A beverage group's engineering workshop builds handling aids for its own filling halls. It needs a vacuum gripper for kegs, so that one operator can take an upright one-way keg by its side, lift it, turn it upside down and set it on another pallet. Kegs arrive wet with condensation. Today two people turn them by hand.

The gripper hangs from a jointed crane. The crane's outer arm, with its lifting unit, is ordered along with it. The halls are hosed down daily. Clean, dry compressed air is available at the crane.

A full keg must not fall when the supply fails, and the operator must not be able to let go of a full keg that still hangs. When the supply returns, nothing may start by itself.

| Need | Target or limit |
|---|---|
| Volume | 20 a year |
| Keg | 235 mm diameter, 560 mm high; smooth sleeved band 250 mm high round its middle |
| Payload | 35 kg |
| Hold, wet keg | twice the payload at the lowest working vacuum (EN 13155) |
| Turn | 180 degrees at 60 degrees/s, stopping and holding anywhere |
| Lift | 1,000 mm; 500 mm/s unloaded |
| Crane arm's underside | 3.0 m above the floor |
| Surfaces served | 150 to 900 mm above the floor |
| Hanging mass without keg | at most 28 kg |
| Lean | at most 3 degrees, empty and with 35 kg |
| Hands | at least 300 mm from the keg |
| Hand force on the handle | 200 N in any direction |
| Air | 6 to 7 bar, G1/4 port |

The designer's answer:

**What a wet keg asks of the cups**

The upright keg hangs by friction alone. Its 35 kg weigh 343 N, so the cups must hold 687 N. I take friction on a wet sleeve as 0.25, a handbook figure. The suction must then be 687 / 0.25 = 2,750 N. At 70 kPa that is 393 cm² of enclosed area, inside a band 250 mm high.

Two oblong cups, each enclosing 203 x 102 mm less rounded corners, give 2 x 199 cm². They hold 398 cm² x 70 kPa x 0.25 = 697 N. Each sits 28 degrees to one side of the roll axis, where their lips just clear each other. Thick rubber cleats inside carry the keg's wall and weight.

With the keg on its side, the upper cup is pulled with 343 / (2 sin 28°) = 365 N, against 1,393 N of suction.

**Choices weighed**

| Question | Chosen | Rejected, and why |
|---|---|---|
| Cups | two in a vee | One cup of equal height and area would be 196 mm wide. Its lip would wrap 56 degrees round the keg to each side, with a fold over 50 mm deep. |
| Power | air throughout | Electric drives need sealed controls and a cable in a hosed hall, and the vacuum can come from the air anyway. |
| Balance | sliding suspension | A fixed eye halfway hangs at least 67 mm off the empty tool's centre of gravity, which is over 3 degrees. A counterweight 500 mm behind needs 35 x 230 / 500 = 16 kg, which breaks the mass limit. |
| Turn | rack-and-pinion actuator | A vane actuator is shorter, but leaks past its vane and creeps at mid-turn. |
| Vacuum across the turn | slack hose loops | A rotary seal wears, and half a turn doesn't need one. |

**A mast that hangs straight with and without a keg**

The keg's centre lies 230 mm in front of the mast. With 35 kg on the cups, the common centre of gravity lies at most 35 x 230 / 60 = 134 mm in front of the mast; the handles and the valve box bring it back a little. A rodless cylinder on the top arm therefore shifts the suspension by 135 mm, from 8 mm behind the mast to 127 mm in front, up to an adjustable stop. Its ball guide carries the load, so the piston only pushes: even at 10 degrees of lean that is 589 x sin 10° = 102 N, of 250 N rated.

The mast is 30 x 30 x 3 tube. The keg's 79 N m over a section of 2.5 cm³ give 32 MPa. Its top, 1,400 mm above the roll axis, puts the slide about 1.87 m above the floor when a keg is set on the lowest pallet. The top arm, 50 x 12 flat, sees up to 311 N x 302 mm = 94 N m, or 78 MPa.

**The turning head**

Two needle bearings, 33 mm apart between centres, carry the overhung keg. The front one takes 343 x 246.5 / 33 = 2.6 kN, against 19 kN static. A ball bearing between them locates the spindle. At the front bearing the 20 mm journal sees 73 N m, or 93 MPa, hence 42CrMo4.

The actuator gives 1,178 N x 19 mm, less a tenth: 20 N m at 6 bar. That turns a 35 kg keg gripped up to 20 / 343 = 58 mm off its balance point. A keyed cam meets a buffer at both ends, and stroke screws take over. A closed-centre valve traps the air at any other angle.

**Lifting, and not letting go**

A bore 63 cylinder on the crane arm lifts through a 2:1 rope. An overload valve limits it to 4.7 bar: 3,117 mm² x 0.47 MPa / 2 = 733 N, or 660 N after friction. Tool and keg need 60 x 9.81 = 589 N. If the keg snags, the cups see at most 733 - 245 = 488 N, below their wet hold.

- Full lifting pressure comes only from 75 kPa of vacuum.
- Under 70 kPa a valve sets a full keg down.
- A check valve keeps the vacuum if the supply fails, and valves in the hoist's head keep its air.
- Release needs two shrouded buttons and a hoist pressure under 1.5 bar for half a second. A hanging 20 kg keg keeps it near 45 x 9.81 / 156 = 2.8 bar, except at the hoist's lower end.
- Levers and toggle work only while held. The grip and slide valves stay as they were.

**Handles**

The control grip starts 470 mm behind the mast. Its two thumb levers are 14 mm apart, so that a thumb presses only one. A side handle carries the grip, release and turn controls. Arcs of holes set the angles of arm and grip once. Pushed sideways with 200 N, the tongue at the arm's end is the weakest section I find: 200 N x 146 mm over 0.235 cm³ is 124 MPa, in S355.

**Pieces for twenty a year**

At this volume no piece pays for a mould or die. Nearly everything made is sawn, laser-cut, turned or milled, with flat outlines and straight holes.

| Pieces | Material | Process |
|---|---|---|
| Mast; handle arm, side bar | S355; S235 | sawn tube, drilled |
| Top arm, lug, clamp plates, tongue, stop cam | S355 | laser |
| End plates, rails, bracket base, cheeks, fork, foot, coil plate, side plate, arm and side caps | S235 | laser, some drilled |
| Bearing housing | S355 | milled, bored |
| Spindle | 42CrMo4 | turned, milled |
| Flange, actuator plate, posts, spacers, shoulder ring | S235 | turned |
| Cup carrier, carriage block, slide stop, manifold, control block, button box, indicator housing, arm insert, levers | 6061-T6 | milled |
| Box lid, indicator back | 6061-T6 | laser, drilled |
| Box chassis; cover, lever guard | S235; 304 | laser, folded |
| Shims, button lid | 304 | laser |
| Ejector saddles; grips | acetal | laser, milled; turned |
| Poppets; cam guard | brass; acrylic | turned; sawn |
| Poppet springs | 304 | coiled |

Bought: crane arm with hoist, swivel, rodless cylinder, rotary actuator, ejector, valves, fittings, bearings, fasteners, and the cups, which come bonded to their plates.

**Hoses**

A coiled hose round the rope brings supply, lift, pilot and sense tubes to the carriage. A loop follows the slide to the valve box. Two wrapped bundles run down one side of the mast and the vacuum hose down the other, on screwed saddles.

**Assembly and service**

1. Weld and coat the frame, with seats and threads masked.
2. Pass the spindle through the housing from the front, stand it on its flange and press the bearings on from behind by their inner rings, with the spacers between. Fit flange, nut, key and cam.
3. Mount the actuator loosely, turn it from stop to stop so that it centres itself, then tighten.
4. Add the cup carrier, the slide, the bench-tested valve box, the ejector and the handles.
5. Fit the cups after the handles, so that a straight driver reaches the bracket's screws. Then screw in the vacuum filter and hang the tool on the hoist.

A worn cup comes off with two screws. The vacuum filter unscrews by hand from below.

**Check against the brief**

| Target | Verdict |
|---|---|
| 20 a year | met: no moulds or dies, only jigs and a welding fixture |
| Keg's band | met: the lips reach 104 mm to each side of the roll axis, the sleeve 117 up and 133 down |
| 35 kg payload | met by calculation: 589 N of 660 N; proof load to follow |
| Twice the payload, wet | 697 N against 687 N on paper; to be tested with a wet keg |
| 180 degrees, holding anywhere | range met; creep to be tested |
| 60 degrees/s; 500 mm/s | to be tested, set by throttles |
| 1,000 mm lift | met: the limit valve can shut off the air up to 8 mm before the top, so the hoist has 1,008 |
| 150 to 900 mm surfaces | met: with the crane arm's underside at 3.0 m, the roll axis runs from 314 to at least 1,314 mm above the floor; a turning keg needs 1,210 over the highest surface |
| 28 kg | 25 kg budgeted; to be weighed |
| 3 degrees | missed for about 2 s after pick-up: over 5 degrees until the slide has run out; then near plumb at 35 kg, and under 2 empty, both estimates to be tested; if the keg is let go at once after set-down, the tool also leans until the slide is back; full lifting pressure must wait until the slide is out, and release until it is back, about 2 s each; the hoist pressures at which the slide runs out and back without tipping the standing keg have to be worked out |
| Hands 300 mm away | met: about 320 mm at the release buttons |
| 200 N hand force | met by calculation: 124 MPa with the hand at the grip's middle, 159 at its end, where S355 yields at 355 |
| 6 to 7 bar, G1/4 | port met, on the crane arm; 6 bar covers the hoist's 589 / 140 = 4.2; the ejector is rated at 6 but gets less through the coiled hose, so its vacuum has to be tested, and 7 bar confirmed for the bought air parts that aren't rated at 10 |
| Air failure | valves hold keg and height; leakage to be tested |
| No release while hanging | missed at the hoist's lower end: an upright keg still hangs 29 mm off the floor, but the pressure falls to 1.2 bar and release opens, which the suspension valve named below must block; elsewhere met for full kegs while the sense tube is whole; one under about 5 kg can be let go |
| No start when air returns | missed by the slide: caught in mid-run, it would move on, so its air must stay off until reset by hand; the rest to be tested |
| Daily hosing | to be tested; bearing seats and spacers are bare steel, and must be greased at assembly |

Weak spots, all still open:

- There is no vacuum reservoir, so a torn vacuum hose drops the keg. The check valve must move onto the cup carrier, its pilot tube following the turn; its room there and the tube's loop have to be worked out. The sensing port on the carrier has a 1.0 mm orifice, since a plain elbow's 5 mm bore would let in 25 times the air through a torn hose. The cups' screens have 0.7 mm openings, to keep dirt out of orifice and check valve. Whether the ejector keeps up with a torn sensing hose has to be tested.
- If 35 kg come off at once, the tool jumps, by an estimated 400 mm at most. The hoist must be ordered with a brake that catches a runaway rope, and the jump that remains tested.
- A torn sense tube lets the tool sink and blinds the valves that read it. A valve in the suspension, held shut by a hanging keg's weight, must also block release and the slide's return.
- A part-filled keg too light to trigger the slide hangs off plumb. I must ask the buyer whether such kegs are handled.
- The turn isn't interlocked with height. It needs a valve that blocks it close to the pallet; how that senses the height is still to be settled. The slide's stop has no guard. A fixed cover must keep fingers out of the gap. How it closes round the lug's moving leg, under the coil plate, has to be worked out.
- At the lowest pallet the control grip is only about 0.5 m above the floor, so the operator stoops. The arm's next hole up raises it by about 0.2 m; the buyer's operators must say which setting they need.

I have yet to draw what must still change into the model that follows. All of it holds up its release.

design.py (build123d, millimetres) builds the pieces and their assembly, and ends with product, the parts list, where each made piece names the folder of its shop programs. Its other words: bodies: what moves as one, the first standing still; joins: how the copies of a body hold; joints: a tree, each at 0 in the pose drawn; holds_by: the pair that keeps a setting, or hand, or load; stops: copies that meet at the end of a range; couples: gears, screws, belts and cables; followers: pushed along until they touch; springs: their two ends; cables: drawn only; order: each copy with the way it comes from, and how far; show: about six seconds of the product at work; stands: false if it is held, hung or bolted down; mounted: what a wall, door or bench holds; slack: loose by nature, but captive; in_place: wound, tied or threaded where it sits; carries: the load of its use; yearly: how many are made in a year; spec: the ratings, loads, sizes and flows of such a product; drives: what moves each axis; tools: tool points with their payload. Part 1 of 4:

FILE: design.py
"""Vacuum gripper for kegs: an air-powered lifting tool that grips a keg by its side, lifts it and turns it over."""
import math
from collections import namedtuple
from functools import cache

from build123d import *


# Tool coordinates have their origin where the mast's centre line meets the roll axis:
# the keg lies toward -y, the handles toward +y.

# ---------------------------------------------------------------- axes
ROLL_HEIGHT = 292  # z = 0 is the keg's lowest corner: the floor lies more than LIFT_DOWN below it
ROLL_NOW, ROLL_RANGE = 138, 180  # from the upright keg
LIFT_UP, LIFT_DOWN = 288, 720  # the limit valve can shut up to 8 before the top
ROPE_Y = 8  # behind the mast: the empty tool hangs within 2 degrees of plumb
SLIDE_TRAVEL = 135  # brings the rope over the centre of gravity with 35 kg on the cups
PAYLOAD = 35

# ---------------------------------------------------------------- frame
MAST, MAST_WALL, MAST_CORNER, MAST_TOP = 30, 3, 4, 1400
SLIDE_LENGTH, SLIDE_SHIM = 400, 1  # the shim is picked to suit the welded frame
TOP_ARM_WIDTH, TOP_ARM_T, TOP_ARM_LENGTH, TOP_ARM_REAR = 50, 12, SLIDE_LENGTH + SLIDE_SHIM, 84
END_PLATE_T, END_PLATE_HEIGHT = 5, 96
RAIL_LENGTH, RAIL_HEIGHT, RAIL_T, RAIL_SCREW_X, RAIL_ZS = 70, 16, 10, 26, (1144, 1324)

# ---------------------------------------------------------------- roll head
HOUSING, HOUSING_CORNER, HOUSING_LENGTH, HOUSING_LIP, LIP_BORE, HOUSING_SCREW = 45, 0.5, 56, 3, 33, 17
MAST_FOOT, NECK_FILLET = 42, 6.5  # a solid neck keeps the mast's weld away from the bearing seat
ROOT_GAP, NECK_COLLAR, NECK_SPIGOT, NECK_SPIGOT_LENGTH, NECK_CORNER = 3, 25, 23.6, 12, 1.5  # ISO 9692-1 square butt on a backing
END_FLOAT = 0.15  # of the outer rings, so that the flange never loads the balls
HOUSING_FRONT = -HOUSING_LENGTH / 2
# Two NA4904 needle bearings take the keg's moment: 2.6 kN at the front, 5.1 at the twofold proof load, against 19 static. A 6904 between them locates the spindle.
BEARING_BORE, BEARING_OUTSIDE, INNER_RING, NEEDLE_WIDTH, BEARING_WIDTH = 20, 37, 25, 17, 9  # ISO 15
SPACER_LENGTH = HOUSING_LENGTH - 2 * HOUSING_LIP - 2 * NEEDLE_WIDTH - BEARING_WIDTH
NEEDLE_YS = (HOUSING_FRONT + HOUSING_LIP, -HOUSING_FRONT - HOUSING_LIP - NEEDLE_WIDTH)
SPACER_Y, BEARING_Y = NEEDLE_YS[0] + NEEDLE_WIDTH, NEEDLE_YS[1] - BEARING_WIDTH
FLANGE_D, FLANGE_T = 88, 7
FLANGE_BORE = 26  # just clears the nut spacer, and lies 1.5 diameters from the stop pin's centre
FLANGE_REAR = HOUSING_LENGTH / 2 + FLANGE_T
POST_X, POST_Z, POST_D, POST_LENGTH, POST_SPIGOT, POST_SPIGOT_LENGTH = 21, 30, 12, 27, 9, 3
PLATE_T, PILOT_D = 8, 30
PLATE_Y = FLANGE_REAR + POST_LENGTH
CARRIER_REAR = -38
SPINDLE_FLANGE_D, SPINDLE_FLANGE_T, SPIGOT_D, SPIGOT_LENGTH = 56, 8, 20, 3
SPINDLE_FILLET, SHOULDER_RING_D = 2, 29
NUT_Y, NUT_SPACER_LENGTH = 36, 11
STUB_D, STUB_Y, STUB_END = 14, 48, 104
KEY, KEY_LENGTH, KEY_Y, KEYSEAT_DEPTH, KEYWAY_TO = 5, 50, 48.5, 3, 9.3  # DIN 6885 A
CAM_R, CAM_HUB_R, CAM_T = 27.5, 15, 12
BUFFER_D, BUFFER_LENGTH, BUFFER_R = 12, 13, 22
STOP_PIN_D, STOP_PIN_LENGTH, STOP_PIN_HOLE = 6, 40, 6.2  # held at both ends, in the flange and the plate
CAM_GUARD_D, CAM_GUARD_WALL, CAM_GUARD_LENGTH = 60, 1.5, POST_LENGTH - 0.6

# Rack-and-pinion actuator, bore 50; its end caps have the 46.5 screw square of ISO 15552
ACTUATOR_BORE, ACTUATOR_WIDTH, ACTUATOR_DEPTH, ACTUATOR_TOP, ACTUATOR_BOTTOM = 50, 64, 64, 38, -60
ACTUATOR_Y = PLATE_Y + PLATE_T + ACTUATOR_DEPTH / 2
RACK_Z, RACK_D, PINION_JOURNAL, MODULE, PINION_TEETH, PRESSURE_ANGLE, BACKLASH = -26, 28, 25, 2, 19, 20, 0.15
PINION_R = MODULE * PINION_TEETH / 2
BARREL_LENGTH, ACTUATOR_CAP_T, TIE_SQUARE, PISTON_T = 72, 20, 46.5, 10
ACTUATOR_CAP_X = ACTUATOR_WIDTH / 2 + BARREL_LENGTH
RACK_PER_DEGREE = math.radians(PINION_R)
RACK_HALF, BUFFER_GIVE = 73, 0.3  # the stroke screws take the pistons once the buffer has given so much
STROKE_SET = ACTUATOR_CAP_X - RACK_HALF - ROLL_RANGE / 2 * RACK_PER_DEGREE - BUFFER_GIVE

# ---------------------------------------------------------------- cups and keg
KEG_D, KEG_HEIGHT, KEG_FOOT, KEG_Y, SLEEVE_Z, SLEEVE_HEIGHT = 235, 560, -285, -230, -8, 250
SHOULDER_Z, SHOULDER_RISE, HEEL_Z, HEEL_DROP, NECK_R, CHIME_TURN = 130, 105, -180, 97, 32, 28
CUP_ANGLE, CUP_FACE_R = 28, 150
CUP_STRAIGHT, CUP_ACROSS = 144, 34  # between the centres of a cup's corners; the cups are sized for a wet keg
CUP_PLATE_WIDTH, CUP_PLATE_T, CUP_SCREW, CUP_PORT = 54, 10, 11, 7
CUP_BEAD_Z, CUP_BEAD = 3, 3
CUP_OUTSIDE = [(-9, 66), (-3, 76), (10, 78), (13, 73), (17, 85), (22, 96), (36, 107)]  # height, width
CUP_INSIDE = [(3, 62), (10, 66), (13, 62), (17, 75), (22, 91), (36, 104)]
CLEATS, CLEAT_PITCH, CLEAT_T, CLEAT_LENGTH = 6, 28, 14, 48  # stout enough to stand upright under the suction and the keg's weight
HUB, HUB_LENGTH, HUB_SCREW, HUB_COUNTERBORE, RECESS_DEPTH = 56, 37, 15.5, 9.5, 3.5
WING_WIDTH, WING_T, WING_TIP, CARRIER_FILLET = 34, 16, 20, 6.5
KEG_AHEAD = KEG_Y - CARRIER_REAR
PORT_Y = KEG_AHEAD + (CUP_FACE_R + WING_T / 2) / math.cos(math.radians(CUP_ANGLE))  # where both galleries meet
SEAL_DEPTH = 1.2  # squeezes a 1.5 cord by a fifth

# ---------------------------------------------------------------- balance slide and suspension
SLIDE_BORE, SLIDE_WIDTH, SLIDE_HEIGHT, SLIDE_CAP_T, SLIDE_SCREW = 25, 40, 44, 18, 13.5
SLIDE_GAP = 6  # under the cylinder: room for the fillet welds inside the end plates
SLIDE_Z = MAST_TOP + TOP_ARM_T + SLIDE_GAP + SLIDE_HEIGHT / 2
YOKE_WIDTH, YOKE_LENGTH, YOKE_HEIGHT, YOKE_BOLT_Y = 24, 106, 13, 44
GUIDE_INNER, GUIDE_OUTER, GUIDE_HEIGHT, GUIDE_VEE, SHOE_WIDTH, SHOE_HEIGHT = 3, 15, 6, 2, 44, 9
DOVETAIL_X, DOVETAIL_NECK, DOVETAIL_DEPTH = 9, 4, 2.5
CARRIAGE_Z = SLIDE_Z + SLIDE_HEIGHT / 2 + SHOE_HEIGHT
CARRIAGE_WIDTH, CARRIAGE_HEIGHT, CARRIAGE_SCREW_X, CARRIAGE_SCREW_Y = 48, 25, 18, 24
CARRIAGE_TOP = CARRIAGE_Z + CARRIAGE_HEIGHT
LUG_T, LUG_WIDTH, LUG_BAR, LUG_EYE_Z, LUG_HOLE, STRIKER_X, STRIKER_WIDTH = 10, 32, 8, 24, 14, 35, 18
COIL_PLATE_D, COIL_PLATE_T = 136, 4
SLIDE_BUFFER_D, SLIDE_BUFFER_LENGTH, STOP_LENGTH, STOP_HEIGHT, STOP_WIDTH, STOP_STEP, STOP_SCREW = 20, 15, 27, 47, 24, 6, 7
STOP_Y = ROPE_Y - SLIDE_TRAVEL - LUG_T / 2 - SLIDE_BUFFER_LENGTH
GROOVE_Z, STOP_BUFFER_Z = 13, 32  # above the cylinder's axis
COIL_R, COIL_HOSE, COIL_TURNS, CLIP_SCREW_R = 60, 19, 7.5, 42
COIL_Z = CARRIAGE_TOP + COIL_PLATE_T + 2 + COIL_HOSE / 2
SHACKLE_Z = CARRIAGE_TOP + LUG_EYE_Z + 1
SHACKLE_RISE, SHACKLE_R, SHACKLE_WIRE, SWIVEL_EYE_R, SWIVEL_D, SWIVEL_HEIGHT, FERRULE = 48, 16, 8, 12, 32, 42, 22
SHACKLE_JAW, SHACKLE_PLAIN, SHACKLE_BOLT = LUG_T + 2, 26, 46  # the coated lug swings freely on the bolt's plain shank
SWIVEL_EYE_Z = SHACKLE_Z + SHACKLE_RISE + SHACKLE_R - SHACKLE_WIRE + SWIVEL_EYE_R
SWIVEL_Z = SWIVEL_EYE_Z + 20

CRANE_Z, CRANE_WIDTH, CRANE_HEIGHT, CRANE_WALL, CRANE_TIP, CRANE_LENGTH, SUPPLY_X = 1966, 45, 60, 2, 40, 760, -200
HOIST_BORE, HOIST_LENGTH, HOIST_X, HOIST_CAP, SHEAVE_R, PISTON_SHEAVE_R = 63, 594, -95, 78, 30, 27
ROPE_D, ROPE_PLAY, HOIST_PISTON_T, PISTON_SHEAVE_AT = 3, 0.2, 22, 52  # a 7x19 steel rope; the sheaves' radii are to its centre
HOIST_Z = CRANE_Z + CRANE_HEIGHT + HOIST_CAP / 2
HOIST_CAP_T, HOIST_SPIGOT, HOIST_BUFFER_T, HOIST_BUFFER_BORE, BREATHER_R, LIMIT_TRAVEL = 25, 5, 3, 20, 25, 4
HOIST_PORT_ANGLES = {"lowering": 0, "overload": 45, "sense": 135, "inlet": 180}  # round the head, from +y
INLINE_LENGTH, LOWERING_SIDE, LOWERING_HEIGHT, LIMIT_SIDE, LIMIT_HEIGHT, LIMIT_PORT_ZS = 34, 26, 42, 22, 38, (12, 28)
HOIST_PISTON_X = HOIST_X - HOIST_LENGTH + HOIST_SPIGOT + LIFT_UP / 2
HOIST_SCREW_XS = (HOIST_X + HOIST_CAP_T / 2, HOIST_X - HOIST_LENGTH - HOIST_CAP_T / 2)

# ---------------------------------------------------------------- valve box, ejector, indicator
BOX_Y = MAST / 2 + RAIL_T
BOX_WIDTH, BOX_DEPTH, BOX_BOTTOM, BOX_HEIGHT = 110, 70, 1122, 233
BOX_MIDDLE, BOX_TOP = BOX_BOTTOM + BOX_HEIGHT / 2, BOX_BOTTOM + BOX_HEIGHT
COVER_T, COVER_HEIGHT, COVER_SCREW_Y, COVER_SCREW_PITCH = 1.5, 224, 11, 98
COVER_MIDDLE = BOX_BOTTOM + COVER_HEIGHT / 2
CHASSIS_T, CHASSIS_FLANGE, BEND_R = 2, 20, 2
CHASSIS_WIDTH = BOX_WIDTH - 2 * COVER_T - 0.1
EDGING_LENGTH, EDGING_WALL, EDGING_HEIGHT = 44, 0.8, 4
LID_T, LID_SCREW_X = 12, 35
LID_PORTS = {"supply": (0, 12), "hoist": (26, 40), "pilot": (12, 56), "sense": (44, 54), "slide out": (-38, 42), "slide in": (-16, 42)}  # from the lid's front edge
MANIFOLD_WIDTH, MANIFOLD_T, MANIFOLD_LENGTH, MANIFOLD_Z, MANIFOLD_SCREW = 40, 22, 164, 1230, 60
STATIONS, STATION_PITCH, VALVE_SCREW_X = 8, 20, 14
STATION_YS = [(k - (STATIONS - 1) / 2) * STATION_PITCH for k in range(STATIONS)]
VALVE_LENGTH, VALVE_WIDTH, VALVE_HEIGHT, VALVE_PORTS = 66, 18, 20, (-26, -6, 6, 26)
EJECTOR_D, EJECTOR_Y, EJECTOR_Z, EJECTOR_BODY, SILENCER_D, SILENCER_LENGTH = 50, 62, 888, 133, 47, 88
CHECK_VALVE_Y, CHECK_VALVE, FILTER_D, FILTER_LENGTH = 55, 28, 26, 34
SADDLE_T, SADDLE_DEPTH, SADDLE_SEAT, BAND_ZS = 15, 26, 12, (912, 982)
INDICATOR_Z, INDICATOR_Y, INDICATOR_WIDTH, INDICATOR_HEIGHT, INDICATOR_LENGTH = 450, 2, 36, 38, 46
INDICATOR_SCREW_Y, INDICATOR_SCREW_Z, INDICATOR_SEAT, INDICATOR_BACK_T, INDICATOR_CORNER = 6, 13.5, 15.5, 8, 1
INDICATOR_X = -(MAST + INDICATOR_WIDTH) / 2
TIE_ZS, HOSE_TIE_ZS, TIE_MOUNT_T, TIE_SCREW = (335, 705, 1015), (225, 348), 7, 9
BUNDLE_D, BUNDLE_SPREAD, VACUUM_HOSE = 16, (6, 5.4), 12

# ---------------------------------------------------------------- handles
PIVOT_Y, PIVOT_Z, ARM_DROOP = 48, 140, 6
CLAMP_WIDTH, CLAMP_HEIGHT, CLAMP_T, CLAMP_SCREW_X, CLAMP_SCREW_Y, CLAMP_OFFSET = 50, 34, 8, 18, 9.5, 24.5
BASE_T, CHEEK_R, CHEEK_T, LOCK_R, LOCK_PITCH = 10, 42, 5, 32, 24
ARM_SHIM, INSERT_WIDTH = 0.5, 20  # the shims are picked to suit the welded cheeks
ARM, ARM_WALL, ARM_CORNER, ARM_START, ARM_END, ARM_CAP_T = 30, 2, 3, -16, 308, 6
CHEEK_IN, INSERT_HEIGHT = ARM / 2 + ARM_SHIM, ARM - 2 * ARM_WALL - 0.2
TONGUE_T, TONGUE_R, WRIST = 8, 13, (360, 14)
FORK_T, FORK_R, FORK_HEIGHT, FORK_WIDTH, WRIST_LOCK_R, WRIST_PITCH = 4, 26, 39, 38, 18, 32
HANDLE_TILT, WRIST_LOCK_ANGLE, FOOT_T = 52, 205, 5
BLOCK_LENGTH, BLOCK_WIDTH, BLOCK_HEIGHT, RIDGE_LENGTH, RIDGE_HEIGHT = 46, 50, 44, 12, 13
FOOT_SCREW_X, FOOT_SCREW_Y = 17, 20
POPPET_Y = 13  # leaves 14 between the levers, so that a thumb presses only one
SEAT_Z, SEAT_D, THROAT_D, LOW_PORT_Z, HIGH_PORT_Z, STEM_D = 23, 9.4, 7, 14, 31, 6
PLUG_LENGTH, PLUG_RECESS_D, PLUG_RECESS = 7, 18, 3
POPPET_HEAD_D, POPPET_HEAD_T, POPPET_LIP_D, POPPET_TAIL = 10.5, 3, 6.6, 3
SEAT_GROOVE, POPPET_NECK, STEM_GROOVE = (0, 1.6, 5.2), (2.4, 8.6, 3.5), (17, 1.3, 4.3)  # from, width, diameter
SPRING_D, SPRING_WIRE, SPRING_FREE, SPRING_COILS = 8, 0.9, 13.5, 3.5  # 16 N, and the supply presses the poppet shut as well
SPRING_Z = PLUG_RECESS + PLUG_LENGTH
SPRING_FITTED = SEAT_Z - POPPET_HEAD_T - SPRING_Z
LEVER_X, LEVER_Z, LEVER_UNDER, LEVER_WIDTH, LEVER_SWING, LEVER_PLAY, LEVER_PIN = -17, 51, 2, 12, 7, 3, 4
GUARD_T, GUARD_LENGTH, GUARD_HEIGHT, GUARD_TOP, GUARD_SCREW_XS, GUARD_SCREW_Z = 1.5, 42, 31, 64, (-14, 10), 38
GUARD_WIDTH, GUARD_X = BLOCK_WIDTH + 2 * GUARD_T + 0.1, (GUARD_LENGTH - BLOCK_LENGTH) / 2
GRIP_D, GRIP_LENGTH, GRIP_Z, GRIP_FLOOR, GRIP_BORE = 30, 115, 18, 28, 17
GRIP_SLEEVE, WASHER_T = 12, 1.6  # a steel sleeve takes the grip screw's pull
GRIP_PIN_D, GRIP_PIN_LENGTH, GRIP_PIN_R, GRIP_PIN_DEPTH, SIDE_PIN_ANGLE = 2.5, 12, 7.5, 6.5, 45  # a dowel takes the hand's twist
GRIP_PIN_HOLE = GRIP_PIN_D + 0.1
SIDE_AT, SIDE_DROOP, SIDE_BAR, SIDE_LENGTH, SIDE_CAP_T = 238, 28, 25, 92, 10
PENDANT_LENGTH, PENDANT_WIDTH, PENDANT_DEPTH, PENDANT_WALL, PENDANT_FLOOR, PENDANT_CORNER = 100, 56, 38, 8, 6, 10
PENDANT_AT, PENDANT_SCREW_ZS, PENDANT_LID_T, PENDANT_LID_SCREW = 90, (10, 28), 2, (30, 24)
BUTTON_XS, PENDANT_PORT_Z, GROMMET_X, GROMMET_HOLE = (16, -9, -34), 22, -9, 16  # grip, and the two that release
HAND_VALVE_TAIL, HAND_VALVE_PORT, TOGGLE_PORT = 20, 2.5, 3

X, Y, Z = Vector(1, 0, 0), Vector(0, 1, 0), Vector(0, 0, 1)
STANDING = (Align.CENTER, Align.CENTER, Align.MIN)
HANGING = (Align.CENTER, Align.CENTER, Align.MAX)

# ---------------------------------------------------------------- threads and holes
Thread = namedtuple("Thread", "d pitch core clear")
M3, M4, M5 = Thread(3, 0.5, 2.5, 3.4), Thread(4, 0.7, 3.3, 4.5), Thread(5, 0.8, 4.2, 5.5)
M6, M8, M12 = Thread(6, 1, 5, 6.6), Thread(8, 1.25, 6.8, 9), Thread(12, 1.75, 10.2, 13.5)
M16, M20_FINE = Thread(16, 2, 14, 16.5), Thread(20, 1, 19, 21)
G18, G14 = Thread(9.728, 0.907, 8.8, 10), Thread(13.157, 1.337, 11.8, 13.5)  # ISO 228 pipe threads
M5_CLOSE, M6_CLOSE, M8_CLOSE = 5.3, 6.4, 8.4  # ISO 273 fine, at the handles' pivots
Drilling = namedtuple("Drilling", "at along d depth blind thread thread_depth reamed", defaults=(False, None, 0, False))


def tapped(at, along, thread, depth, through=False):
    """A thread of that depth; a blind one is drilled three pitches deeper."""
    return Drilling(at, along, thread.core, depth if through else depth + 3 * thread.pitch, not through, thread, depth)


def point_of(d):
    """The height of a 118 degree drill point."""
    return d / 2 / math.tan(math.radians(59))


def drill(holes):
    """Cuts the holes in the part that is being built."""
    for hole in holes:
        with Locations(Plane(hole.at, z_dir=hole.along)):
            Cylinder(hole.d / 2, hole.depth, align=STANDING, mode=Mode.SUBTRACT)
            if hole.thread:
                Cylinder(hole.thread.d / 2, hole.thread_depth, align=STANDING, mode=Mode.SUBTRACT)
            if hole.blind:
                with Locations((0, 0, hole.depth)):
                    Cone(hole.d / 2, 0, point_of(hole.d), align=STANDING, mode=Mode.SUBTRACT)


def corners(x, y):
    return [(x, y), (-x, y), (-x, -y), (x, -y)]


def polar(r, angle):
    return r * math.cos(math.radians(angle)), r * math.sin(math.radians(angle))


def put(at, z=Z, x=None):
    """A place: the piece's origin at that point, and its z and x along those ways."""
    return Location(Plane(at, x_dir=x, z_dir=z))


def section(points):
    """A half section of (radius, z) points, to revolve about Z."""
    with BuildSketch(Plane.XZ) as sketch:
        Polygon(*points, align=None)
    return sketch.sketch


def ring_section(bore, outside, length, edge=0.3):
    r, R = bore / 2, outside / 2
    return [(r + edge, 0), (R - edge, 0), (R, edge), (R, length - edge), (R - edge, length), (r + edge, length), (r, length - edge), (r, edge)]


def tube_section(width, height, wall, corner):
    with BuildSketch() as sketch:
        RectangleRounded(width, height, corner)
        RectangleRounded(width - 2 * wall, height - 2 * wall, corner - wall, mode=Mode.SUBTRACT)
    return sketch.sketch


def channel_section(width, leg, t):
    """A folded U that stands on its web and runs along Y."""
    with BuildSketch(Plane.XZ) as sketch:
        with Locations((0, leg)):
            RectangleRounded(width, 2 * leg, BEND_R + t)
            RectangleRounded(width - 2 * t, 2 * (leg - t), BEND_R, mode=Mode.SUBTRACT)
            Rectangle(width, leg, align=(Align.CENTER, Align.MIN), mode=Mode.SUBTRACT)
    return sketch.sketch


def hexagon(across, z=0):
    with BuildSketch(Plane.XY.offset(z)) as sketch:
        RegularPolygon(across / 2, 6, major_radius=False)
    return sketch.sketch


# ================================================================ frame
MAST_LENGTH = MAST_TOP - MAST_FOOT
MAST_HOLES = [
    *[tapped((-MAST / 2, 0, z + TIE_SCREW - MAST_FOOT), X, M3, MAST_WALL, True) for z in TIE_ZS],
    *[tapped((MAST / 2, 0, z + TIE_SCREW - MAST_FOOT), -X, M3, MAST_WALL, True) for z in HOSE_TIE_ZS],
    *[tapped((-MAST / 2, INDICATOR_Y + INDICATOR_SCREW_Y, INDICATOR_Z + s * INDICATOR_SCREW_Z - MAST_FOOT), X, M3, MAST_WALL, True) for s in (1, -1)],
    *[tapped((0, MAST / 2, z - MAST_FOOT), -Y, M3, MAST_WALL, True) for z in BAND_ZS],
    Drilling((0, MAST / 2, NECK_SPIGOT_LENGTH + 1), -Y, 4, MAST_WALL),  # weld vent, and a drain level with the spigot's top
]


def make_mast():
    with BuildPart() as part:
        extrude(tube_section(MAST, MAST, MAST_WALL, MAST_CORNER), MAST_LENGTH)
        drill(MAST_HOLES)
    return part.part


def make_top_arm():
    with BuildPart() as part:
        with BuildSketch():
            Rectangle(TOP_ARM_WIDTH, TOP_ARM_LENGTH)
        extrude(amount=TOP_ARM_T)
    return part.part


def make_end_plate():
    """Carries the rodless cylinder and keeps its carriage captive."""
    with BuildPart() as part:
        with BuildSketch() as outline:
            Rectangle(TOP_ARM_WIDTH, END_PLATE_HEIGHT, align=(Align.CENTER, Align.MIN))
            fillet(outline.vertices().group_by(Axis.Y)[-1], 12)
            with Locations([(x, SLIDE_Z - MAST_TOP + y) for x, y in corners(SLIDE_SCREW, SLIDE_SCREW)]):
                Circle(M5.clear / 2, mode=Mode.SUBTRACT)
        extrude(amount=END_PLATE_T)
    return part.part


def make_slide_shim():
    with BuildPart() as part:
        with BuildSketch():
            RectangleRounded(SLIDE_WIDTH, SLIDE_HEIGHT, 2)
            with Locations(corners(SLIDE_SCREW, SLIDE_SCREW)):
                Circle(M5.clear / 2, mode=Mode.SUBTRACT)
        extrude(amount=SLIDE_SHIM)
    return part.part


RAIL_HOLES = [tapped((x, 0, RAIL_T), -Z, M5, RAIL_T, True) for x in (RAIL_SCREW_X, -RAIL_SCREW_X)]


def make_box_rail():
    with BuildPart() as part:
        with BuildSketch():
            RectangleRounded(RAIL_LENGTH, RAIL_HEIGHT, 3)
        extrude(amount=RAIL_T)
        drill(RAIL_HOLES)
    return part.part


# ================================================================ roll head
HOUSING_HOLES = [tapped((x, y, HOUSING_LENGTH), -Z, M5, 12) for x, y in corners(HOUSING_SCREW, HOUSING_SCREW)]


def housing_outline(top):
    """Through the neck, up to that height."""
    half = [(HOUSING / 2, HOUSING / 2), (HOUSING / 2, -HOUSING / 2), (MAST / 2, -HOUSING / 2), (MAST / 2, -top)]
    with BuildSketch() as sketch:
        Polygon(*[(-x, y) for x, y in half], *half[::-1], align=None)
        fillet(sketch.vertices().filter_by(lambda v: abs(v.X) < HOUSING / 2 and v.Y > -top), NECK_FILLET)
        fillet(sketch.vertices().filter_by(lambda v: abs(v.X) > HOUSING / 2 - 0.01), HOUSING_CORNER)
    return sketch.sketch


def neck_square(side, height):
    with BuildSketch(Plane((0, -height, HOUSING_LENGTH / 2), x_dir=X, z_dir=-Y)) as sketch:
        RectangleRounded(side, side, NECK_CORNER)
    return sketch.sketch


def make_bearing_housing():
    """The bearings sit in one H7 bore, behind the front lip. The mast slides over the spigot onto the collar, which sets the weld's root gap and backs it."""
    with BuildPart() as part:
        with BuildSketch():
            RectangleRounded(HOUSING, HOUSING, HOUSING_CORNER)
        extrude(amount=HOUSING_LENGTH)
        extrude(Pos(0, 0, HOUSING_LENGTH / 2) * housing_outline(MAST_FOOT - ROOT_GAP), MAST / 2, both=True)
        extrude(neck_square(NECK_COLLAR, MAST_FOOT - ROOT_GAP), ROOT_GAP)
        extrude(neck_square(NECK_SPIGOT, MAST_FOOT), NECK_SPIGOT_LENGTH)
        chamfer(part.edges().group_by(Axis.Y)[0], 0.5)
        Cylinder(LIP_BORE / 2, HOUSING_LENGTH, align=STANDING, mode=Mode.SUBTRACT)
        with Locations((0, 0, HOUSING_LIP)):
            Cylinder(BEARING_OUTSIDE / 2, HOUSING_LENGTH, align=STANDING, mode=Mode.SUBTRACT)
        chamfer(part.edges().group_by(Axis.Z)[-1].sort_by(SortBy.LENGTH)[-1], 0.5)
        drill(HOUSING_HOLES)
    return part.part


FLANGE_SPIGOT, FLANGE_NOSE = BEARING_OUTSIDE - 0.05, END_FLOAT - HOUSING_LIP
FLANGE_SECTION = [
    (LIP_BORE / 2, FLANGE_NOSE), (FLANGE_SPIGOT / 2 - 0.5, FLANGE_NOSE), (FLANGE_SPIGOT / 2, FLANGE_NOSE + 0.5), (FLANGE_SPIGOT / 2, 0),
    (FLANGE_D / 2 - 0.5, 0), (FLANGE_D / 2, 0.5), (FLANGE_D / 2, FLANGE_T - 0.5), (FLANGE_D / 2 - 0.5, FLANGE_T),
    (FLANGE_BORE / 2 + 0.5, FLANGE_T), (FLANGE_BORE / 2, FLANGE_T - 0.5), (FLANGE_BORE / 2, 0), (LIP_BORE / 2, 0)]
FLANGE_HOLES = [
    *[Drilling((x, y, FLANGE_T), -Z, M5.clear, FLANGE_T) for x, y in corners(HOUSING_SCREW, HOUSING_SCREW)],
    *[Drilling((x, y, FLANGE_T), -Z, POST_SPIGOT, POST_SPIGOT_LENGTH + 0.2, True) for x, y in corners(POST_X, POST_Z)],
    *[Drilling((x, y, FLANGE_T), -Z, M6.clear, FLANGE_T) for x, y in corners(POST_X, POST_Z)],
    Drilling((0, -BUFFER_R, FLANGE_T), -Z, STOP_PIN_HOLE, FLANGE_T)]


def make_housing_flange():
    """Its spigot shuts the outer rings in, and is hollowed to clear the seal."""
    with BuildPart() as part:
        revolve(section(FLANGE_SECTION), Axis.Z)
        drill(FLANGE_HOLES)
    return part.part


PLATE_SECTION = ring_section(PILOT_D, FLANGE_D, PLATE_T, 0.5)
PLATE_HOLES = [
    *[Drilling((x, y, PLATE_T), -Z, POST_SPIGOT, PLATE_T) for x, y in corners(POST_X, POST_Z)],
    Drilling((0, -BUFFER_R, PLATE_T), -Z, STOP_PIN_HOLE, PLATE_T)]


def make_actuator_plate():
    with BuildPart() as part:
        revolve(section(PLATE_SECTION), Axis.Z)
        drill(PLATE_HOLES)
    return part.part


POST_FIT = POST_SPIGOT - 0.25  # the actuator centres itself on the spindle before its screws are tightened
POST_SECTION = [
    (M6.clear / 2, -POST_SPIGOT_LENGTH), (POST_FIT / 2 - 0.4, -POST_SPIGOT_LENGTH), (POST_FIT / 2, 0.4 - POST_SPIGOT_LENGTH), (POST_FIT / 2, 0), (POST_D / 2, 0),
    (POST_D / 2, POST_LENGTH), (POST_FIT / 2, POST_LENGTH), (POST_FIT / 2, POST_LENGTH + POST_SPIGOT_LENGTH - 0.4),
    (POST_FIT / 2 - 0.4, POST_LENGTH + POST_SPIGOT_LENGTH), (M6.clear / 2, POST_LENGTH + POST_SPIGOT_LENGTH)]


def make_post():
    with BuildPart() as part:
        revolve(section(POST_SECTION), Axis.Z)
    return part.part


def make_cam_guard():
    """A clear tube inside the posts, which keeps fingers from the stop cam."""
    with BuildPart() as part:
        Cylinder(CAM_GUARD_D / 2, CAM_GUARD_LENGTH, align=STANDING)
        Cylinder(CAM_GUARD_D / 2 - CAM_GUARD_WALL, CAM_GUARD_LENGTH, align=STANDING, mode=Mode.SUBTRACT)
    return part.part


OUTER_SPACER = (LIP_BORE, BEARING_OUTSIDE - 0.1, SPACER_LENGTH)  # bore, outside, length
INNER_SPACER = (BEARING_BORE + 0.1, INNER_RING - 0.5, SPACER_LENGTH)
NUT_SPACER = (BEARING_BORE + 0.1, INNER_RING - 0.5, NUT_SPACER_LENGTH)


def spacer(bore, outside, length):
    with BuildPart() as part:
        revolve(section(ring_section(bore, outside, length)), Axis.Z)
    return part.part


def make_outer_spacer():
    return spacer(*OUTER_SPACER)


def make_inner_spacer():
    return spacer(*INNER_SPACER)


def make_nut_spacer():
    return spacer(*NUT_SPACER)


# The spindle's z is the tool's y.
JOURNAL_D, SPIGOT_FIT, STUB_FIT = BEARING_BORE + 0.01, SPIGOT_D - 0.04, STUB_D - 0.03  # journals k6
RELIEF_Y, RELIEF_WIDTH, RELIEF_D = NUT_Y - 4, 2, 18.4
SPINDLE_FRONT, SPINDLE_FLANGE_REAR = CARRIER_REAR - SPIGOT_LENGTH, CARRIER_REAR + SPINDLE_FLANGE_T
SPINDLE_SECTION = [
    (0, SPINDLE_FRONT), (SPIGOT_FIT / 2 - 0.5, SPINDLE_FRONT), (SPIGOT_FIT / 2, SPINDLE_FRONT + 0.5), (SPIGOT_FIT / 2, CARRIER_REAR),
    (SPINDLE_FLANGE_D / 2 - 0.5, CARRIER_REAR), (SPINDLE_FLANGE_D / 2, CARRIER_REAR + 0.5),
    (SPINDLE_FLANGE_D / 2, SPINDLE_FLANGE_REAR - 0.5), (SPINDLE_FLANGE_D / 2 - 0.5, SPINDLE_FLANGE_REAR),
    (JOURNAL_D / 2, SPINDLE_FLANGE_REAR), (JOURNAL_D / 2, RELIEF_Y),
    (M20_FINE.d / 2, RELIEF_Y + RELIEF_WIDTH), (M20_FINE.d / 2, STUB_Y - 0.8), (M20_FINE.d / 2 - 0.8, STUB_Y),
    (STUB_FIT / 2, STUB_Y), (STUB_FIT / 2, STUB_END - 1), (STUB_FIT / 2 - 1, STUB_END), (0, STUB_END)]
SPINDLE_HOLES = [tapped((x, y, CARRIER_REAR), Z, M6, SPINDLE_FLANGE_T, True) for x, y in corners(HUB_SCREW, HUB_SCREW)]
KEY_PLANE = Plane((KEYSEAT_DEPTH - STUB_D / 2, 0, KEY_Y + KEY_LENGTH / 2), x_dir=Z, z_dir=-X)


def make_spindle():
    with BuildPart() as part:
        revolve(section(SPINDLE_SECTION), Axis.Z)
        fillet(part.edges().filter_by(lambda edge: abs(edge.center().Z - SPINDLE_FLANGE_REAR) < 0.01).sort_by(SortBy.LENGTH)[0], SPINDLE_FILLET)
        with BuildSketch(Plane.XY.offset(RELIEF_Y)):
            Circle(JOURNAL_D)
            Circle(RELIEF_D / 2, mode=Mode.SUBTRACT)
        extrude(amount=RELIEF_WIDTH, mode=Mode.SUBTRACT)
        with BuildSketch(KEY_PLANE):
            SlotOverall(KEY_LENGTH, KEY)
        extrude(amount=KEY, mode=Mode.SUBTRACT)
        drill(SPINDLE_HOLES)
    return part.part


SHOULDER_RING_LENGTH, SHOULDER_RING_CHAMFER = NEEDLE_YS[0] - SPINDLE_FLANGE_REAR, SPINDLE_FILLET + 0.2
SHOULDER_RING_BORE, SHOULDER_RING_NOSE = INNER_SPACER[:2]
SHOULDER_RING_SECTION = [
    (SHOULDER_RING_BORE / 2 + SHOULDER_RING_CHAMFER, 0), (SHOULDER_RING_D / 2, 0),
    (SHOULDER_RING_D / 2, SHOULDER_RING_LENGTH - (SHOULDER_RING_D - SHOULDER_RING_NOSE) / 2), (SHOULDER_RING_NOSE / 2, SHOULDER_RING_LENGTH),
    (SHOULDER_RING_BORE / 2, SHOULDER_RING_LENGTH), (SHOULDER_RING_BORE / 2, SHOULDER_RING_CHAMFER)]


def make_shoulder_ring():
    """Bridges the spindle's fillet, and gives the front bearing a square shoulder."""
    with BuildPart() as part:
        revolve(section(SHOULDER_RING_SECTION), Axis.Z)
    return part.part


def make_stop_cam():
    """Its straight edge meets the buffer at both ends of the half turn."""
    with BuildPart() as part:
        with BuildSketch() as outline:
            Circle(CAM_R)
            with Locations((BUFFER_D / 2, 0)):
                Rectangle(CAM_R, 2 * CAM_R, align=(Align.MIN, Align.CENTER), mode=Mode.INTERSECT)
            Circle(CAM_HUB_R)
            fillet(outline.vertices().filter_by(lambda v: abs(v.X - BUFFER_D / 2) < 0.01), 1.5)
            Circle(STUB_D / 2, mode=Mode.SUBTRACT)
            Rectangle(KEYWAY_TO, KEY, align=(Align.MIN, Align.CENTER), mode=Mode.SUBTRACT)
        extrude(amount=CAM_T)
    return part.part


# ================================================================ cups
def wing(side):
    """The face that carries a cup: x along the keg, z toward its centre."""
    out = Vector(*polar(1, 90 - side * CUP_ANGLE))
    return Plane(Vector(0, KEG_AHEAD) + out * CUP_FACE_R, x_dir=-Z * side, z_dir=-out)


def on_wing(side, along_keg, outward, behind):
    return wing(side).from_local_coords((along_keg, outward, -behind))


GALLERY_DEPTH = WING_TIP + (CUP_FACE_R + WING_T / 2) * math.tan(math.radians(CUP_ANGLE)) - 4.5
CARRIER_PORTS = [Drilling((0, PORT_Y, s * HUB / 2), -Z * s, G14.core, HUB / 2 + 1, False, G14, 11) for s in (1, -1)]
CARRIER_SCREW_HOLES = [Drilling((x, -HUB_LENGTH, z), Y, M6.clear, HUB_LENGTH) for x, z in corners(HUB_SCREW, HUB_SCREW)]
CARRIER_COUNTERBORES = [Drilling(hole.at, Y, 11, HUB_COUNTERBORE) for hole in CARRIER_SCREW_HOLES]
WING_HOLES = [  # galleries
    *[Drilling(on_wing(s, 0, WING_TIP, WING_T / 2), -wing(s).y_dir, G18.core, GALLERY_DEPTH, True, G18, 9) for s in (1, -1)],
    *[Drilling(on_wing(s, 0, 0, 0), -wing(s).z_dir, CUP_PORT, WING_T / 2, True) for s in (1, -1)],
    *[Drilling(on_wing(s, a, 0, 0), -wing(s).z_dir, M6.clear, WING_T) for s in (1, -1) for a in (CUP_SCREW, -CUP_SCREW)]]


def carrier_outline():
    tip_back, tip_front = on_wing(1, 0, WING_TIP, WING_T), on_wing(1, 0, WING_TIP, 0)
    slope = math.tan(math.radians(CUP_ANGLE))
    half = [(HUB / 2, 0), (HUB / 2, tip_back.Y + (tip_back.X - HUB / 2) * slope), (tip_back.X, tip_back.Y), (tip_front.X, tip_front.Y),
            (tip_front.X + (tip_front.Y + HUB_LENGTH) / slope, -HUB_LENGTH)]
    with BuildSketch() as sketch:
        Polygon(*[(-x, y) for x, y in half], *half[::-1], align=None)
        fillet(sketch.vertices().filter_by(lambda v: abs(v.X) < HUB and v.Y < -1), CARRIER_FILLET)
    return sketch.sketch


def make_cup_carrier():
    """A hub with two wings; the vacuum runs inside it from the two ports to both cups."""
    with BuildPart() as part:
        extrude(carrier_outline(), WING_WIDTH / 2, both=True)
        Box(HUB, HUB_LENGTH, HUB, align=(Align.CENTER, Align.MAX, Align.CENTER))
        drill([Drilling((0, 0, 0), -Y, SPIGOT_D, RECESS_DEPTH)])
        drill(CARRIER_PORTS + CARRIER_SCREW_HOLES + CARRIER_COUNTERBORES + WING_HOLES)
    return part.part


CUP_PLATE_THREADS = [tapped((x, 0, 0), Z, M6, CUP_PLATE_T, True) for x in (CUP_SCREW, -CUP_SCREW)]
CUP_SEAL_RECESS = Drilling((0, 0, 0), Z, 12, SEAL_DEPTH)


def oblong(width):
    """Length, width and corner radius of a cup's outline."""
    return CUP_STRAIGHT + width - CUP_ACROSS, width, (width - CUP_ACROSS) / 2


def cup_plate_blank():
    """The rubber is moulded on, and keys into the groove round its edge."""
    with BuildPart() as part:
        with BuildSketch():
            RectangleRounded(*oblong(CUP_PLATE_WIDTH))
        extrude(amount=CUP_PLATE_T)
        with BuildSketch(Plane.XY.offset(CUP_BEAD_Z)):
            RectangleRounded(*oblong(CUP_PLATE_WIDTH + 2))
            RectangleRounded(*oblong(CUP_PLATE_WIDTH - 2 * CUP_BEAD), mode=Mode.SUBTRACT)
        extrude(amount=CUP_BEAD, mode=Mode.SUBTRACT)
    return part.part


def make_cup_plate():
    """Comes with the cup; a worn cup is changed with its plate, by two screws."""
    with BuildPart() as part:
        add(cup_plate_blank())
        drill([Drilling((0, 0, 0), Z, CUP_PORT, CUP_PLATE_T), *CUP_PLATE_THREADS, CUP_SEAL_RECESS])
    return part.part


def make_suction_cup():
    """An oblong cup with one fold and a tapered lip, drawn as it sits on the keg."""
    with BuildPart() as part:
        for rows, mode in ((CUP_OUTSIDE, Mode.ADD), (CUP_INSIDE, Mode.SUBTRACT)):
            for height, width in rows:
                with BuildSketch(Plane.XY.offset(height)):
                    RectangleRounded(*oblong(width))
            loft(ruled=True, mode=mode)
        with GridLocations(CLEAT_PITCH, 0, CLEATS, 1):  # cleats that the keg's wall rests on
            Box(CLEAT_T, CLEAT_LENGTH, 26, align=STANDING)
        with Locations((0, 0, CUP_FACE_R - CUP_PLATE_T)):
            Cylinder(KEG_D / 2, KEG_HEIGHT, rotation=(0, 90, 0), mode=Mode.SUBTRACT)
        Cylinder(5.8, 3, align=STANDING, mode=Mode.SUBTRACT)  # grips the screen
        with Locations((0, 0, -CUP_PLATE_T)):
            add(cup_plate_blank(), mode=Mode.SUBTRACT)
    return part.part


def make_inlet_screen():
    with BuildPart() as part:
        with BuildSketch():
            Circle(6)
            with GridLocations(0.9, 0.9, 9, 9):
                Rectangle(0.7, 0.7, mode=Mode.SUBTRACT)
        extrude(amount=1)
    return part.part


# ================================================================ balance slide
CARRIAGE_TOP_HOLES = [tapped((x, y, CARRIAGE_HEIGHT), -Z, M6, 14) for x, y in corners(CARRIAGE_SCREW_X, CARRIAGE_SCREW_Y)]
CHANNEL_WIDTH, LUG_SLOT, LUG_SLOT_DEPTH = YOKE_WIDTH + 0.2, LUG_T + 0.4, LUG_BAR + 0.4
CARRIAGE_LEG = (CARRIAGE_WIDTH - CHANNEL_WIDTH) / 2
CARRIAGE_CROSS_HOLES = [
    *[Drilling((-CARRIAGE_WIDTH / 2, y, YOKE_HEIGHT / 2), X, M6.clear, CARRIAGE_LEG) for y in (YOKE_BOLT_Y, -YOKE_BOLT_Y)],
    *[tapped((CARRIAGE_WIDTH / 2, y, YOKE_HEIGHT / 2), -X, M6, CARRIAGE_LEG, True) for y in (YOKE_BOLT_Y, -YOKE_BOLT_Y)]]


def make_carriage_block():
    """Straddles the cylinder's carriage; the lug lies in the slot across its top."""
    with BuildPart() as part:
        Box(CARRIAGE_WIDTH, YOKE_LENGTH, CARRIAGE_HEIGHT, align=STANDING)
        Box(CHANNEL_WIDTH, YOKE_LENGTH, YOKE_HEIGHT, align=STANDING, mode=Mode.SUBTRACT)
        with Locations((0, 0, CARRIAGE_HEIGHT)):
            Box(CARRIAGE_WIDTH, LUG_SLOT, LUG_SLOT_DEPTH, align=HANGING, mode=Mode.SUBTRACT)
        drill(CARRIAGE_TOP_HOLES + CARRIAGE_CROSS_HOLES)
    return part.part


def make_lug():
    """Its cross bar bears under the coil plate, and its leg strikes the slide stop. The sloped shoulder clears the clip's screw."""
    outer, inner, foot = STRIKER_X + STRIKER_WIDTH / 2, STRIKER_X - STRIKER_WIDTH / 2, SLIDE_Z + STOP_BUFFER_Z - SLIDE_BUFFER_D / 2 - CARRIAGE_TOP
    with BuildPart() as part:
        with BuildSketch() as outline:
            Polygon((-CARRIAGE_WIDTH / 2, 0), (-CARRIAGE_WIDTH / 2, -LUG_BAR), (inner, -LUG_BAR), (inner, foot), (outer, foot), (outer, -LUG_BAR), (STRIKER_X, 0),
                    (LUG_WIDTH / 2, 0), (LUG_WIDTH / 2, LUG_EYE_Z), (-LUG_WIDTH / 2, LUG_EYE_Z), (-LUG_WIDTH / 2, 0), align=None)
            fillet(outline.vertices().filter_by(lambda v: v.Y == foot or v.X == outer), 2)
            with Locations((0, LUG_EYE_Z)):
                Circle(LUG_WIDTH / 2)
                Circle(LUG_HOLE / 2, mode=Mode.SUBTRACT)
        extrude(amount=LUG_T)
    return part.part


COIL_PLATE_HOLES = [tapped((CLIP_SCREW_R, 0, COIL_PLATE_T), -Z, M4, COIL_PLATE_T, True)]


def make_coil_plate():
    """The coiled hose stacks on it."""
    with BuildPart() as part:
        with BuildSketch():
            Circle(COIL_PLATE_D / 2)
            Rectangle(LUG_WIDTH + 0.6, LUG_SLOT + 0.2, mode=Mode.SUBTRACT)
            with Locations(corners(CARRIAGE_SCREW_X, CARRIAGE_SCREW_Y)):
                Circle(M6.clear / 2, mode=Mode.SUBTRACT)
        extrude(amount=COIL_PLATE_T)
        drill(COIL_PLATE_HOLES)
    return part.part


STOP_FOOT, STOP_SCREW_UP = 12, 7
STOP_BUFFER = (STRIKER_X - SLIDE_WIDTH / 2, STOP_SCREW_UP + STOP_BUFFER_Z - GROOVE_Z)
STOP_TOP_HOLES = [tapped((*STOP_BUFFER, 0), Z, M6, 12)]
STOP_CROSS_HOLES = [Drilling((STOP_WIDTH, STOP_SCREW_UP, STOP_LENGTH / 2 + s * STOP_SCREW), -X, M4.clear, STOP_WIDTH) for s in (1, -1)]


def stop_outline():
    with BuildSketch() as sketch:
        Polygon((0, 0), (STOP_WIDTH, 0), (STOP_WIDTH, STOP_HEIGHT), (STOP_STEP, STOP_HEIGHT), (STOP_STEP, STOP_FOOT + STOP_STEP - 1), (0, STOP_FOOT), align=None)
        fillet(sketch.vertices().filter_by(lambda v: v.X == STOP_STEP and v.Y < STOP_HEIGHT), 7)
    return sketch.sketch


def make_slide_stop():
    """Clamps in the barrel's groove, where it is set to suit the keg's weight."""
    with BuildPart() as part:
        extrude(stop_outline(), STOP_LENGTH)
        drill(STOP_TOP_HOLES + STOP_CROSS_HOLES)
    return part.part


# ================================================================ valve box
# The chassis' z is the tool's y, and its y points down the mast.
COVER_SCREW_ZS = [COVER_MIDDLE + k * COVER_SCREW_PITCH for k in (1, 0, -1)]
RAIL_SCREWS = [(x, BOX_MIDDLE - z) for z in RAIL_ZS for x in (RAIL_SCREW_X, -RAIL_SCREW_X)]
MANIFOLD_SCREWS = corners(VALVE_SCREW_X, MANIFOLD_SCREW)
LID_SCREWS = [(x, (LID_T - BOX_HEIGHT) / 2) for x in (LID_SCREW_X, -LID_SCREW_X)]
PRESS_NUT_HOLE = 5.4  # self-clinching M4

CHASSIS_HOLES = [Drilling((s * CHASSIS_WIDTH / 2, BOX_MIDDLE - z, COVER_SCREW_Y), -X * s, PRESS_NUT_HOLE, CHASSIS_T) for s in (1, -1) for z in COVER_SCREW_ZS]
CHASSIS_CUTS = [
    *[(x, y, M5.clear) for x, y in RAIL_SCREWS],
    *[(x, y + BOX_MIDDLE - MANIFOLD_Z, M4.clear) for x, y in MANIFOLD_SCREWS],
    *[(x, y, M4.clear) for x, y in LID_SCREWS]]


def make_box_chassis():
    with BuildPart() as part:
        extrude(channel_section(CHASSIS_WIDTH, CHASSIS_FLANGE, CHASSIS_T), BOX_HEIGHT / 2, both=True)
        drill([Drilling((x, y, 0), Z, d, CHASSIS_T) for x, y, d in CHASSIS_CUTS] + CHASSIS_HOLES)
    return part.part


COVER_CUTS = [(z - COVER_MIDDLE, BOX_DEPTH - COVER_SCREW_Y, M4.clear) for z in COVER_SCREW_ZS]  # in both legs: y, z, diameter


def make_box_cover():
    with BuildPart() as part:
        extrude(channel_section(BOX_WIDTH, BOX_DEPTH, COVER_T), COVER_HEIGHT / 2, both=True)
        drill([Drilling((-BOX_WIDTH / 2, y, z), X, d, BOX_WIDTH) for y, z, d in COVER_CUTS])
    return part.part


LID_DEPTH = BOX_DEPTH - CHASSIS_T - COVER_T - 0.3
LID_HOLES = [
    *[tapped((x, y, LID_T), -Z, G14, LID_T, True) for x, y in LID_PORTS.values()],
    *[tapped((x, 0, LID_T / 2), Y, M4, 10) for x, _ in LID_SCREWS]]


def make_box_lid():
    """Carries the bulkhead fittings."""
    narrow, wide, step = CHASSIS_WIDTH / 2 - CHASSIS_T - 0.4, CHASSIS_WIDTH / 2 - 0.3, CHASSIS_FLANGE - CHASSIS_T + 0.5
    half = [(narrow, 0), (narrow, step), (wide, step), (wide, LID_DEPTH)]
    with BuildPart() as part:
        with BuildSketch() as outline:
            Polygon(*half, *[(-x, y) for x, y in half[::-1]], align=None)
            fillet(outline.vertices().filter_by(lambda v: not 1 < v.Y < LID_DEPTH - 1), 3)
        extrude(amount=LID_T)
        drill(LID_HOLES)
    return part.part


GALLERY_Z = LID_PORTS["supply"][1]
MANIFOLD_GALLERY = [Drilling((0, s * MANIFOLD_LENGTH / 2, GALLERY_Z), -Y * s, G18.core, MANIFOLD_LENGTH / 2 + 1, False, G18, 9) for s in (1, -1)]
MANIFOLD_OUTLETS = [Drilling((0, y, MANIFOLD_T), -Z, 4, MANIFOLD_T - GALLERY_Z) for y in STATION_YS]
MANIFOLD_SEATS = [Drilling((0, y, MANIFOLD_T), -Z, 8, SEAL_DEPTH) for y in STATION_YS]
MANIFOLD_TOP_HOLES = [tapped((x, y, MANIFOLD_T), -Z, M3, 7) for y in STATION_YS for x in (VALVE_SCREW_X, -VALVE_SCREW_X)]
MANIFOLD_BACK_HOLES = [tapped((x, y, 0), Z, M4, 10) for x, y in MANIFOLD_SCREWS]


def make_manifold():
    """One gallery feeds the stations."""
    with BuildPart() as part:
        Box(MANIFOLD_WIDTH, MANIFOLD_LENGTH, MANIFOLD_T, align=STANDING)
        drill(MANIFOLD_GALLERY + MANIFOLD_OUTLETS + MANIFOLD_SEATS + MANIFOLD_TOP_HOLES + MANIFOLD_BACK_HOLES)
    return part.part


SADDLE_HOLES = [Drilling((0, SADDLE_DEPTH, SADDLE_T / 2), -Y, M3.clear, SADDLE_DEPTH)]
SADDLE_COUNTERBORE = Drilling((0, SADDLE_DEPTH, SADDLE_T / 2), -Y, 6.5, SADDLE_DEPTH - SADDLE_SEAT)


def make_ejector_saddle():
    with BuildPart() as part:
        with BuildSketch():
            Rectangle(MAST, SADDLE_DEPTH, align=(Align.CENTER, Align.MIN))
            with Locations((0, EJECTOR_Y - MAST / 2)):
                Circle(EJECTOR_D / 2, mode=Mode.SUBTRACT)
        extrude(amount=SADDLE_T)
        drill([*SADDLE_HOLES, SADDLE_COUNTERBORE])
    return part.part


INDICATOR_BORE = Drilling((0, 0, INDICATOR_LENGTH), -Z, M16.clear, INDICATOR_LENGTH)
INDICATOR_HOLES = [Drilling((-INDICATOR_WIDTH / 2, s * INDICATOR_SCREW_Z, INDICATOR_SCREW_Y), X, M3.clear, INDICATOR_WIDTH) for s in (1, -1)]
INDICATOR_COUNTERBORES = [Drilling(hole.at, X, 6.5, INDICATOR_WIDTH - INDICATOR_SEAT) for hole in INDICATOR_HOLES]
INDICATOR_BACK_HOLES = [tapped((0, 0, INDICATOR_BACK_T), -Z, M16, INDICATOR_BACK_T, True)]


def make_indicator_housing():
    with BuildPart() as part:
        with BuildSketch():
            RectangleRounded(INDICATOR_WIDTH, INDICATOR_HEIGHT, INDICATOR_CORNER)
        extrude(amount=INDICATOR_LENGTH)
        drill([INDICATOR_BORE, *INDICATOR_HOLES, *INDICATOR_COUNTERBORES])
    return part.part


def make_indicator_back():
    """The indicator's panel nut, as high as an ISO 4035 M16."""
    with BuildPart() as part:
        with BuildSketch():
            RectangleRounded(INDICATOR_WIDTH, INDICATOR_HEIGHT, INDICATOR_CORNER)
        extrude(amount=INDICATOR_BACK_T)
        drill(INDICATOR_BACK_HOLES)
    return part.part


# ================================================================ handle arm
CLAMP_SCREWS = corners(CLAMP_SCREW_X, CLAMP_SCREW_Y)
BRACKET_SCREWS = [(x, y + s * CLAMP_OFFSET) for s in (1, -1) for x, y in CLAMP_SCREWS]
CLAMP_HOLES = [Drilling((x, y, 0), Z, M5.clear, CLAMP_T) for x, y in CLAMP_SCREWS]
BASE_HOLES = [tapped((x, y, 0), Z, M5, BASE_T, True) for x, y in BRACKET_SCREWS]
SIDE_PLATE_HOLES = [tapped((x, y, 0), Z, M5, BASE_T, True) for x, y in CLAMP_SCREWS]


def make_clamp_plate():
    with BuildPart() as part:
        with BuildSketch():
            RectangleRounded(CLAMP_WIDTH, CLAMP_HEIGHT, 3)
        extrude(amount=CLAMP_T)
        drill(CLAMP_HOLES)
    return part.part


def make_bracket_base():
    with BuildPart() as part:
        with BuildSketch():
            RectangleRounded(CLAMP_WIDTH, 2 * CHEEK_R + 4, 3)
        extrude(amount=BASE_T)
        drill(BASE_HOLES)
    return part.part


def make_side_plate():
    with BuildPart() as part:
        with BuildSketch():
            RectangleRounded(CLAMP_WIDTH, CLAMP_HEIGHT, 3)
        extrude(amount=BASE_T)
        drill(SIDE_PLATE_HOLES)
    return part.part


def make_cheek():
    """The arc of holes sets the arm's angle."""
    with BuildPart() as part:
        with BuildSketch():
            Circle(CHEEK_R)
            with Locations((-CHEEK_R, 0)):
                Rectangle(CHEEK_R, 2 * CHEEK_R, align=(Align.MIN, Align.CENTER), mode=Mode.SUBTRACT)
            Rectangle(PIVOT_Y - MAST / 2 - BASE_T, 2 * CHEEK_R, align=(Align.MAX, Align.CENTER))
            Circle(M8_CLOSE / 2, mode=Mode.SUBTRACT)
            with Locations([polar(LOCK_R, k * LOCK_PITCH - ARM_DROOP) for k in range(-1, 4)]):
                Circle(M6_CLOSE / 2, mode=Mode.SUBTRACT)
        extrude(amount=CHEEK_T)
    return part.part


ARM_HOLES = [Drilling((-ARM / 2, 0, 0), X, M8_CLOSE, ARM), Drilling((-ARM / 2, 0, LOCK_R), X, M6_CLOSE, ARM)]


def make_handle_arm():
    with BuildPart() as part:
        extrude(Pos(0, 0, ARM_START) * tube_section(ARM, ARM, ARM_WALL, ARM_CORNER), ARM_END - ARM_START)
        drill(ARM_HOLES)
    return part.part


INSERT_HOLES = [Drilling((x, 0, INSERT_HEIGHT), -Z, thread.clear, INSERT_HEIGHT) for x, thread in ((0, M8), (LOCK_R, M6))]


def insert_outline():
    with BuildSketch() as sketch:
        with Locations((LOCK_R / 2, 0)):
            SlotCenterToCenter(LOCK_R, INSERT_WIDTH)
    return sketch.sketch


def make_arm_insert():
    """Fills the tube where the pivot bolt and the lock screw clamp it."""
    with BuildPart() as part:
        extrude(insert_outline(), INSERT_HEIGHT)
        drill(INSERT_HOLES)
    return part.part


def make_arm_shim():
    with BuildPart() as part:
        extrude(insert_outline(), ARM_SHIM)
        drill(INSERT_HOLES)
    return part.part


def make_arm_cap():
    with BuildPart() as part:
        with BuildSketch():
            RectangleRounded(ARM, ARM, ARM_CORNER)
        extrude(amount=ARM_CAP_T)
    return part.part


WRIST_LOCK = polar(WRIST_LOCK_R, WRIST_LOCK_ANGLE)
TONGUE_HOLES = [Drilling((0, 0, TONGUE_T), -Z, M8_CLOSE, TONGUE_T), Drilling((*WRIST_LOCK, TONGUE_T), -Z, M5_CLOSE, TONGUE_T)]


def make_tongue():
    """Rises from the arm's end to the control handle's pivot."""
    root, drop, half = ARM_END + ARM_CAP_T - WRIST[0], -WRIST[1], 11
    with BuildPart() as part:
        with BuildSketch():
            with BuildLine():
                Polyline(polar(TONGUE_R, 120), (root + 20, drop + half + 3), (root, drop + half), (root, drop - half), (root + 24, drop - half), polar(TONGUE_R, -60))
                ThreePointArc(polar(TONGUE_R, -60), polar(TONGUE_R, 30), polar(TONGUE_R, 120))
            make_face()
        extrude(amount=TONGUE_T, dir=Z)
        drill(TONGUE_HOLES)
    return part.part
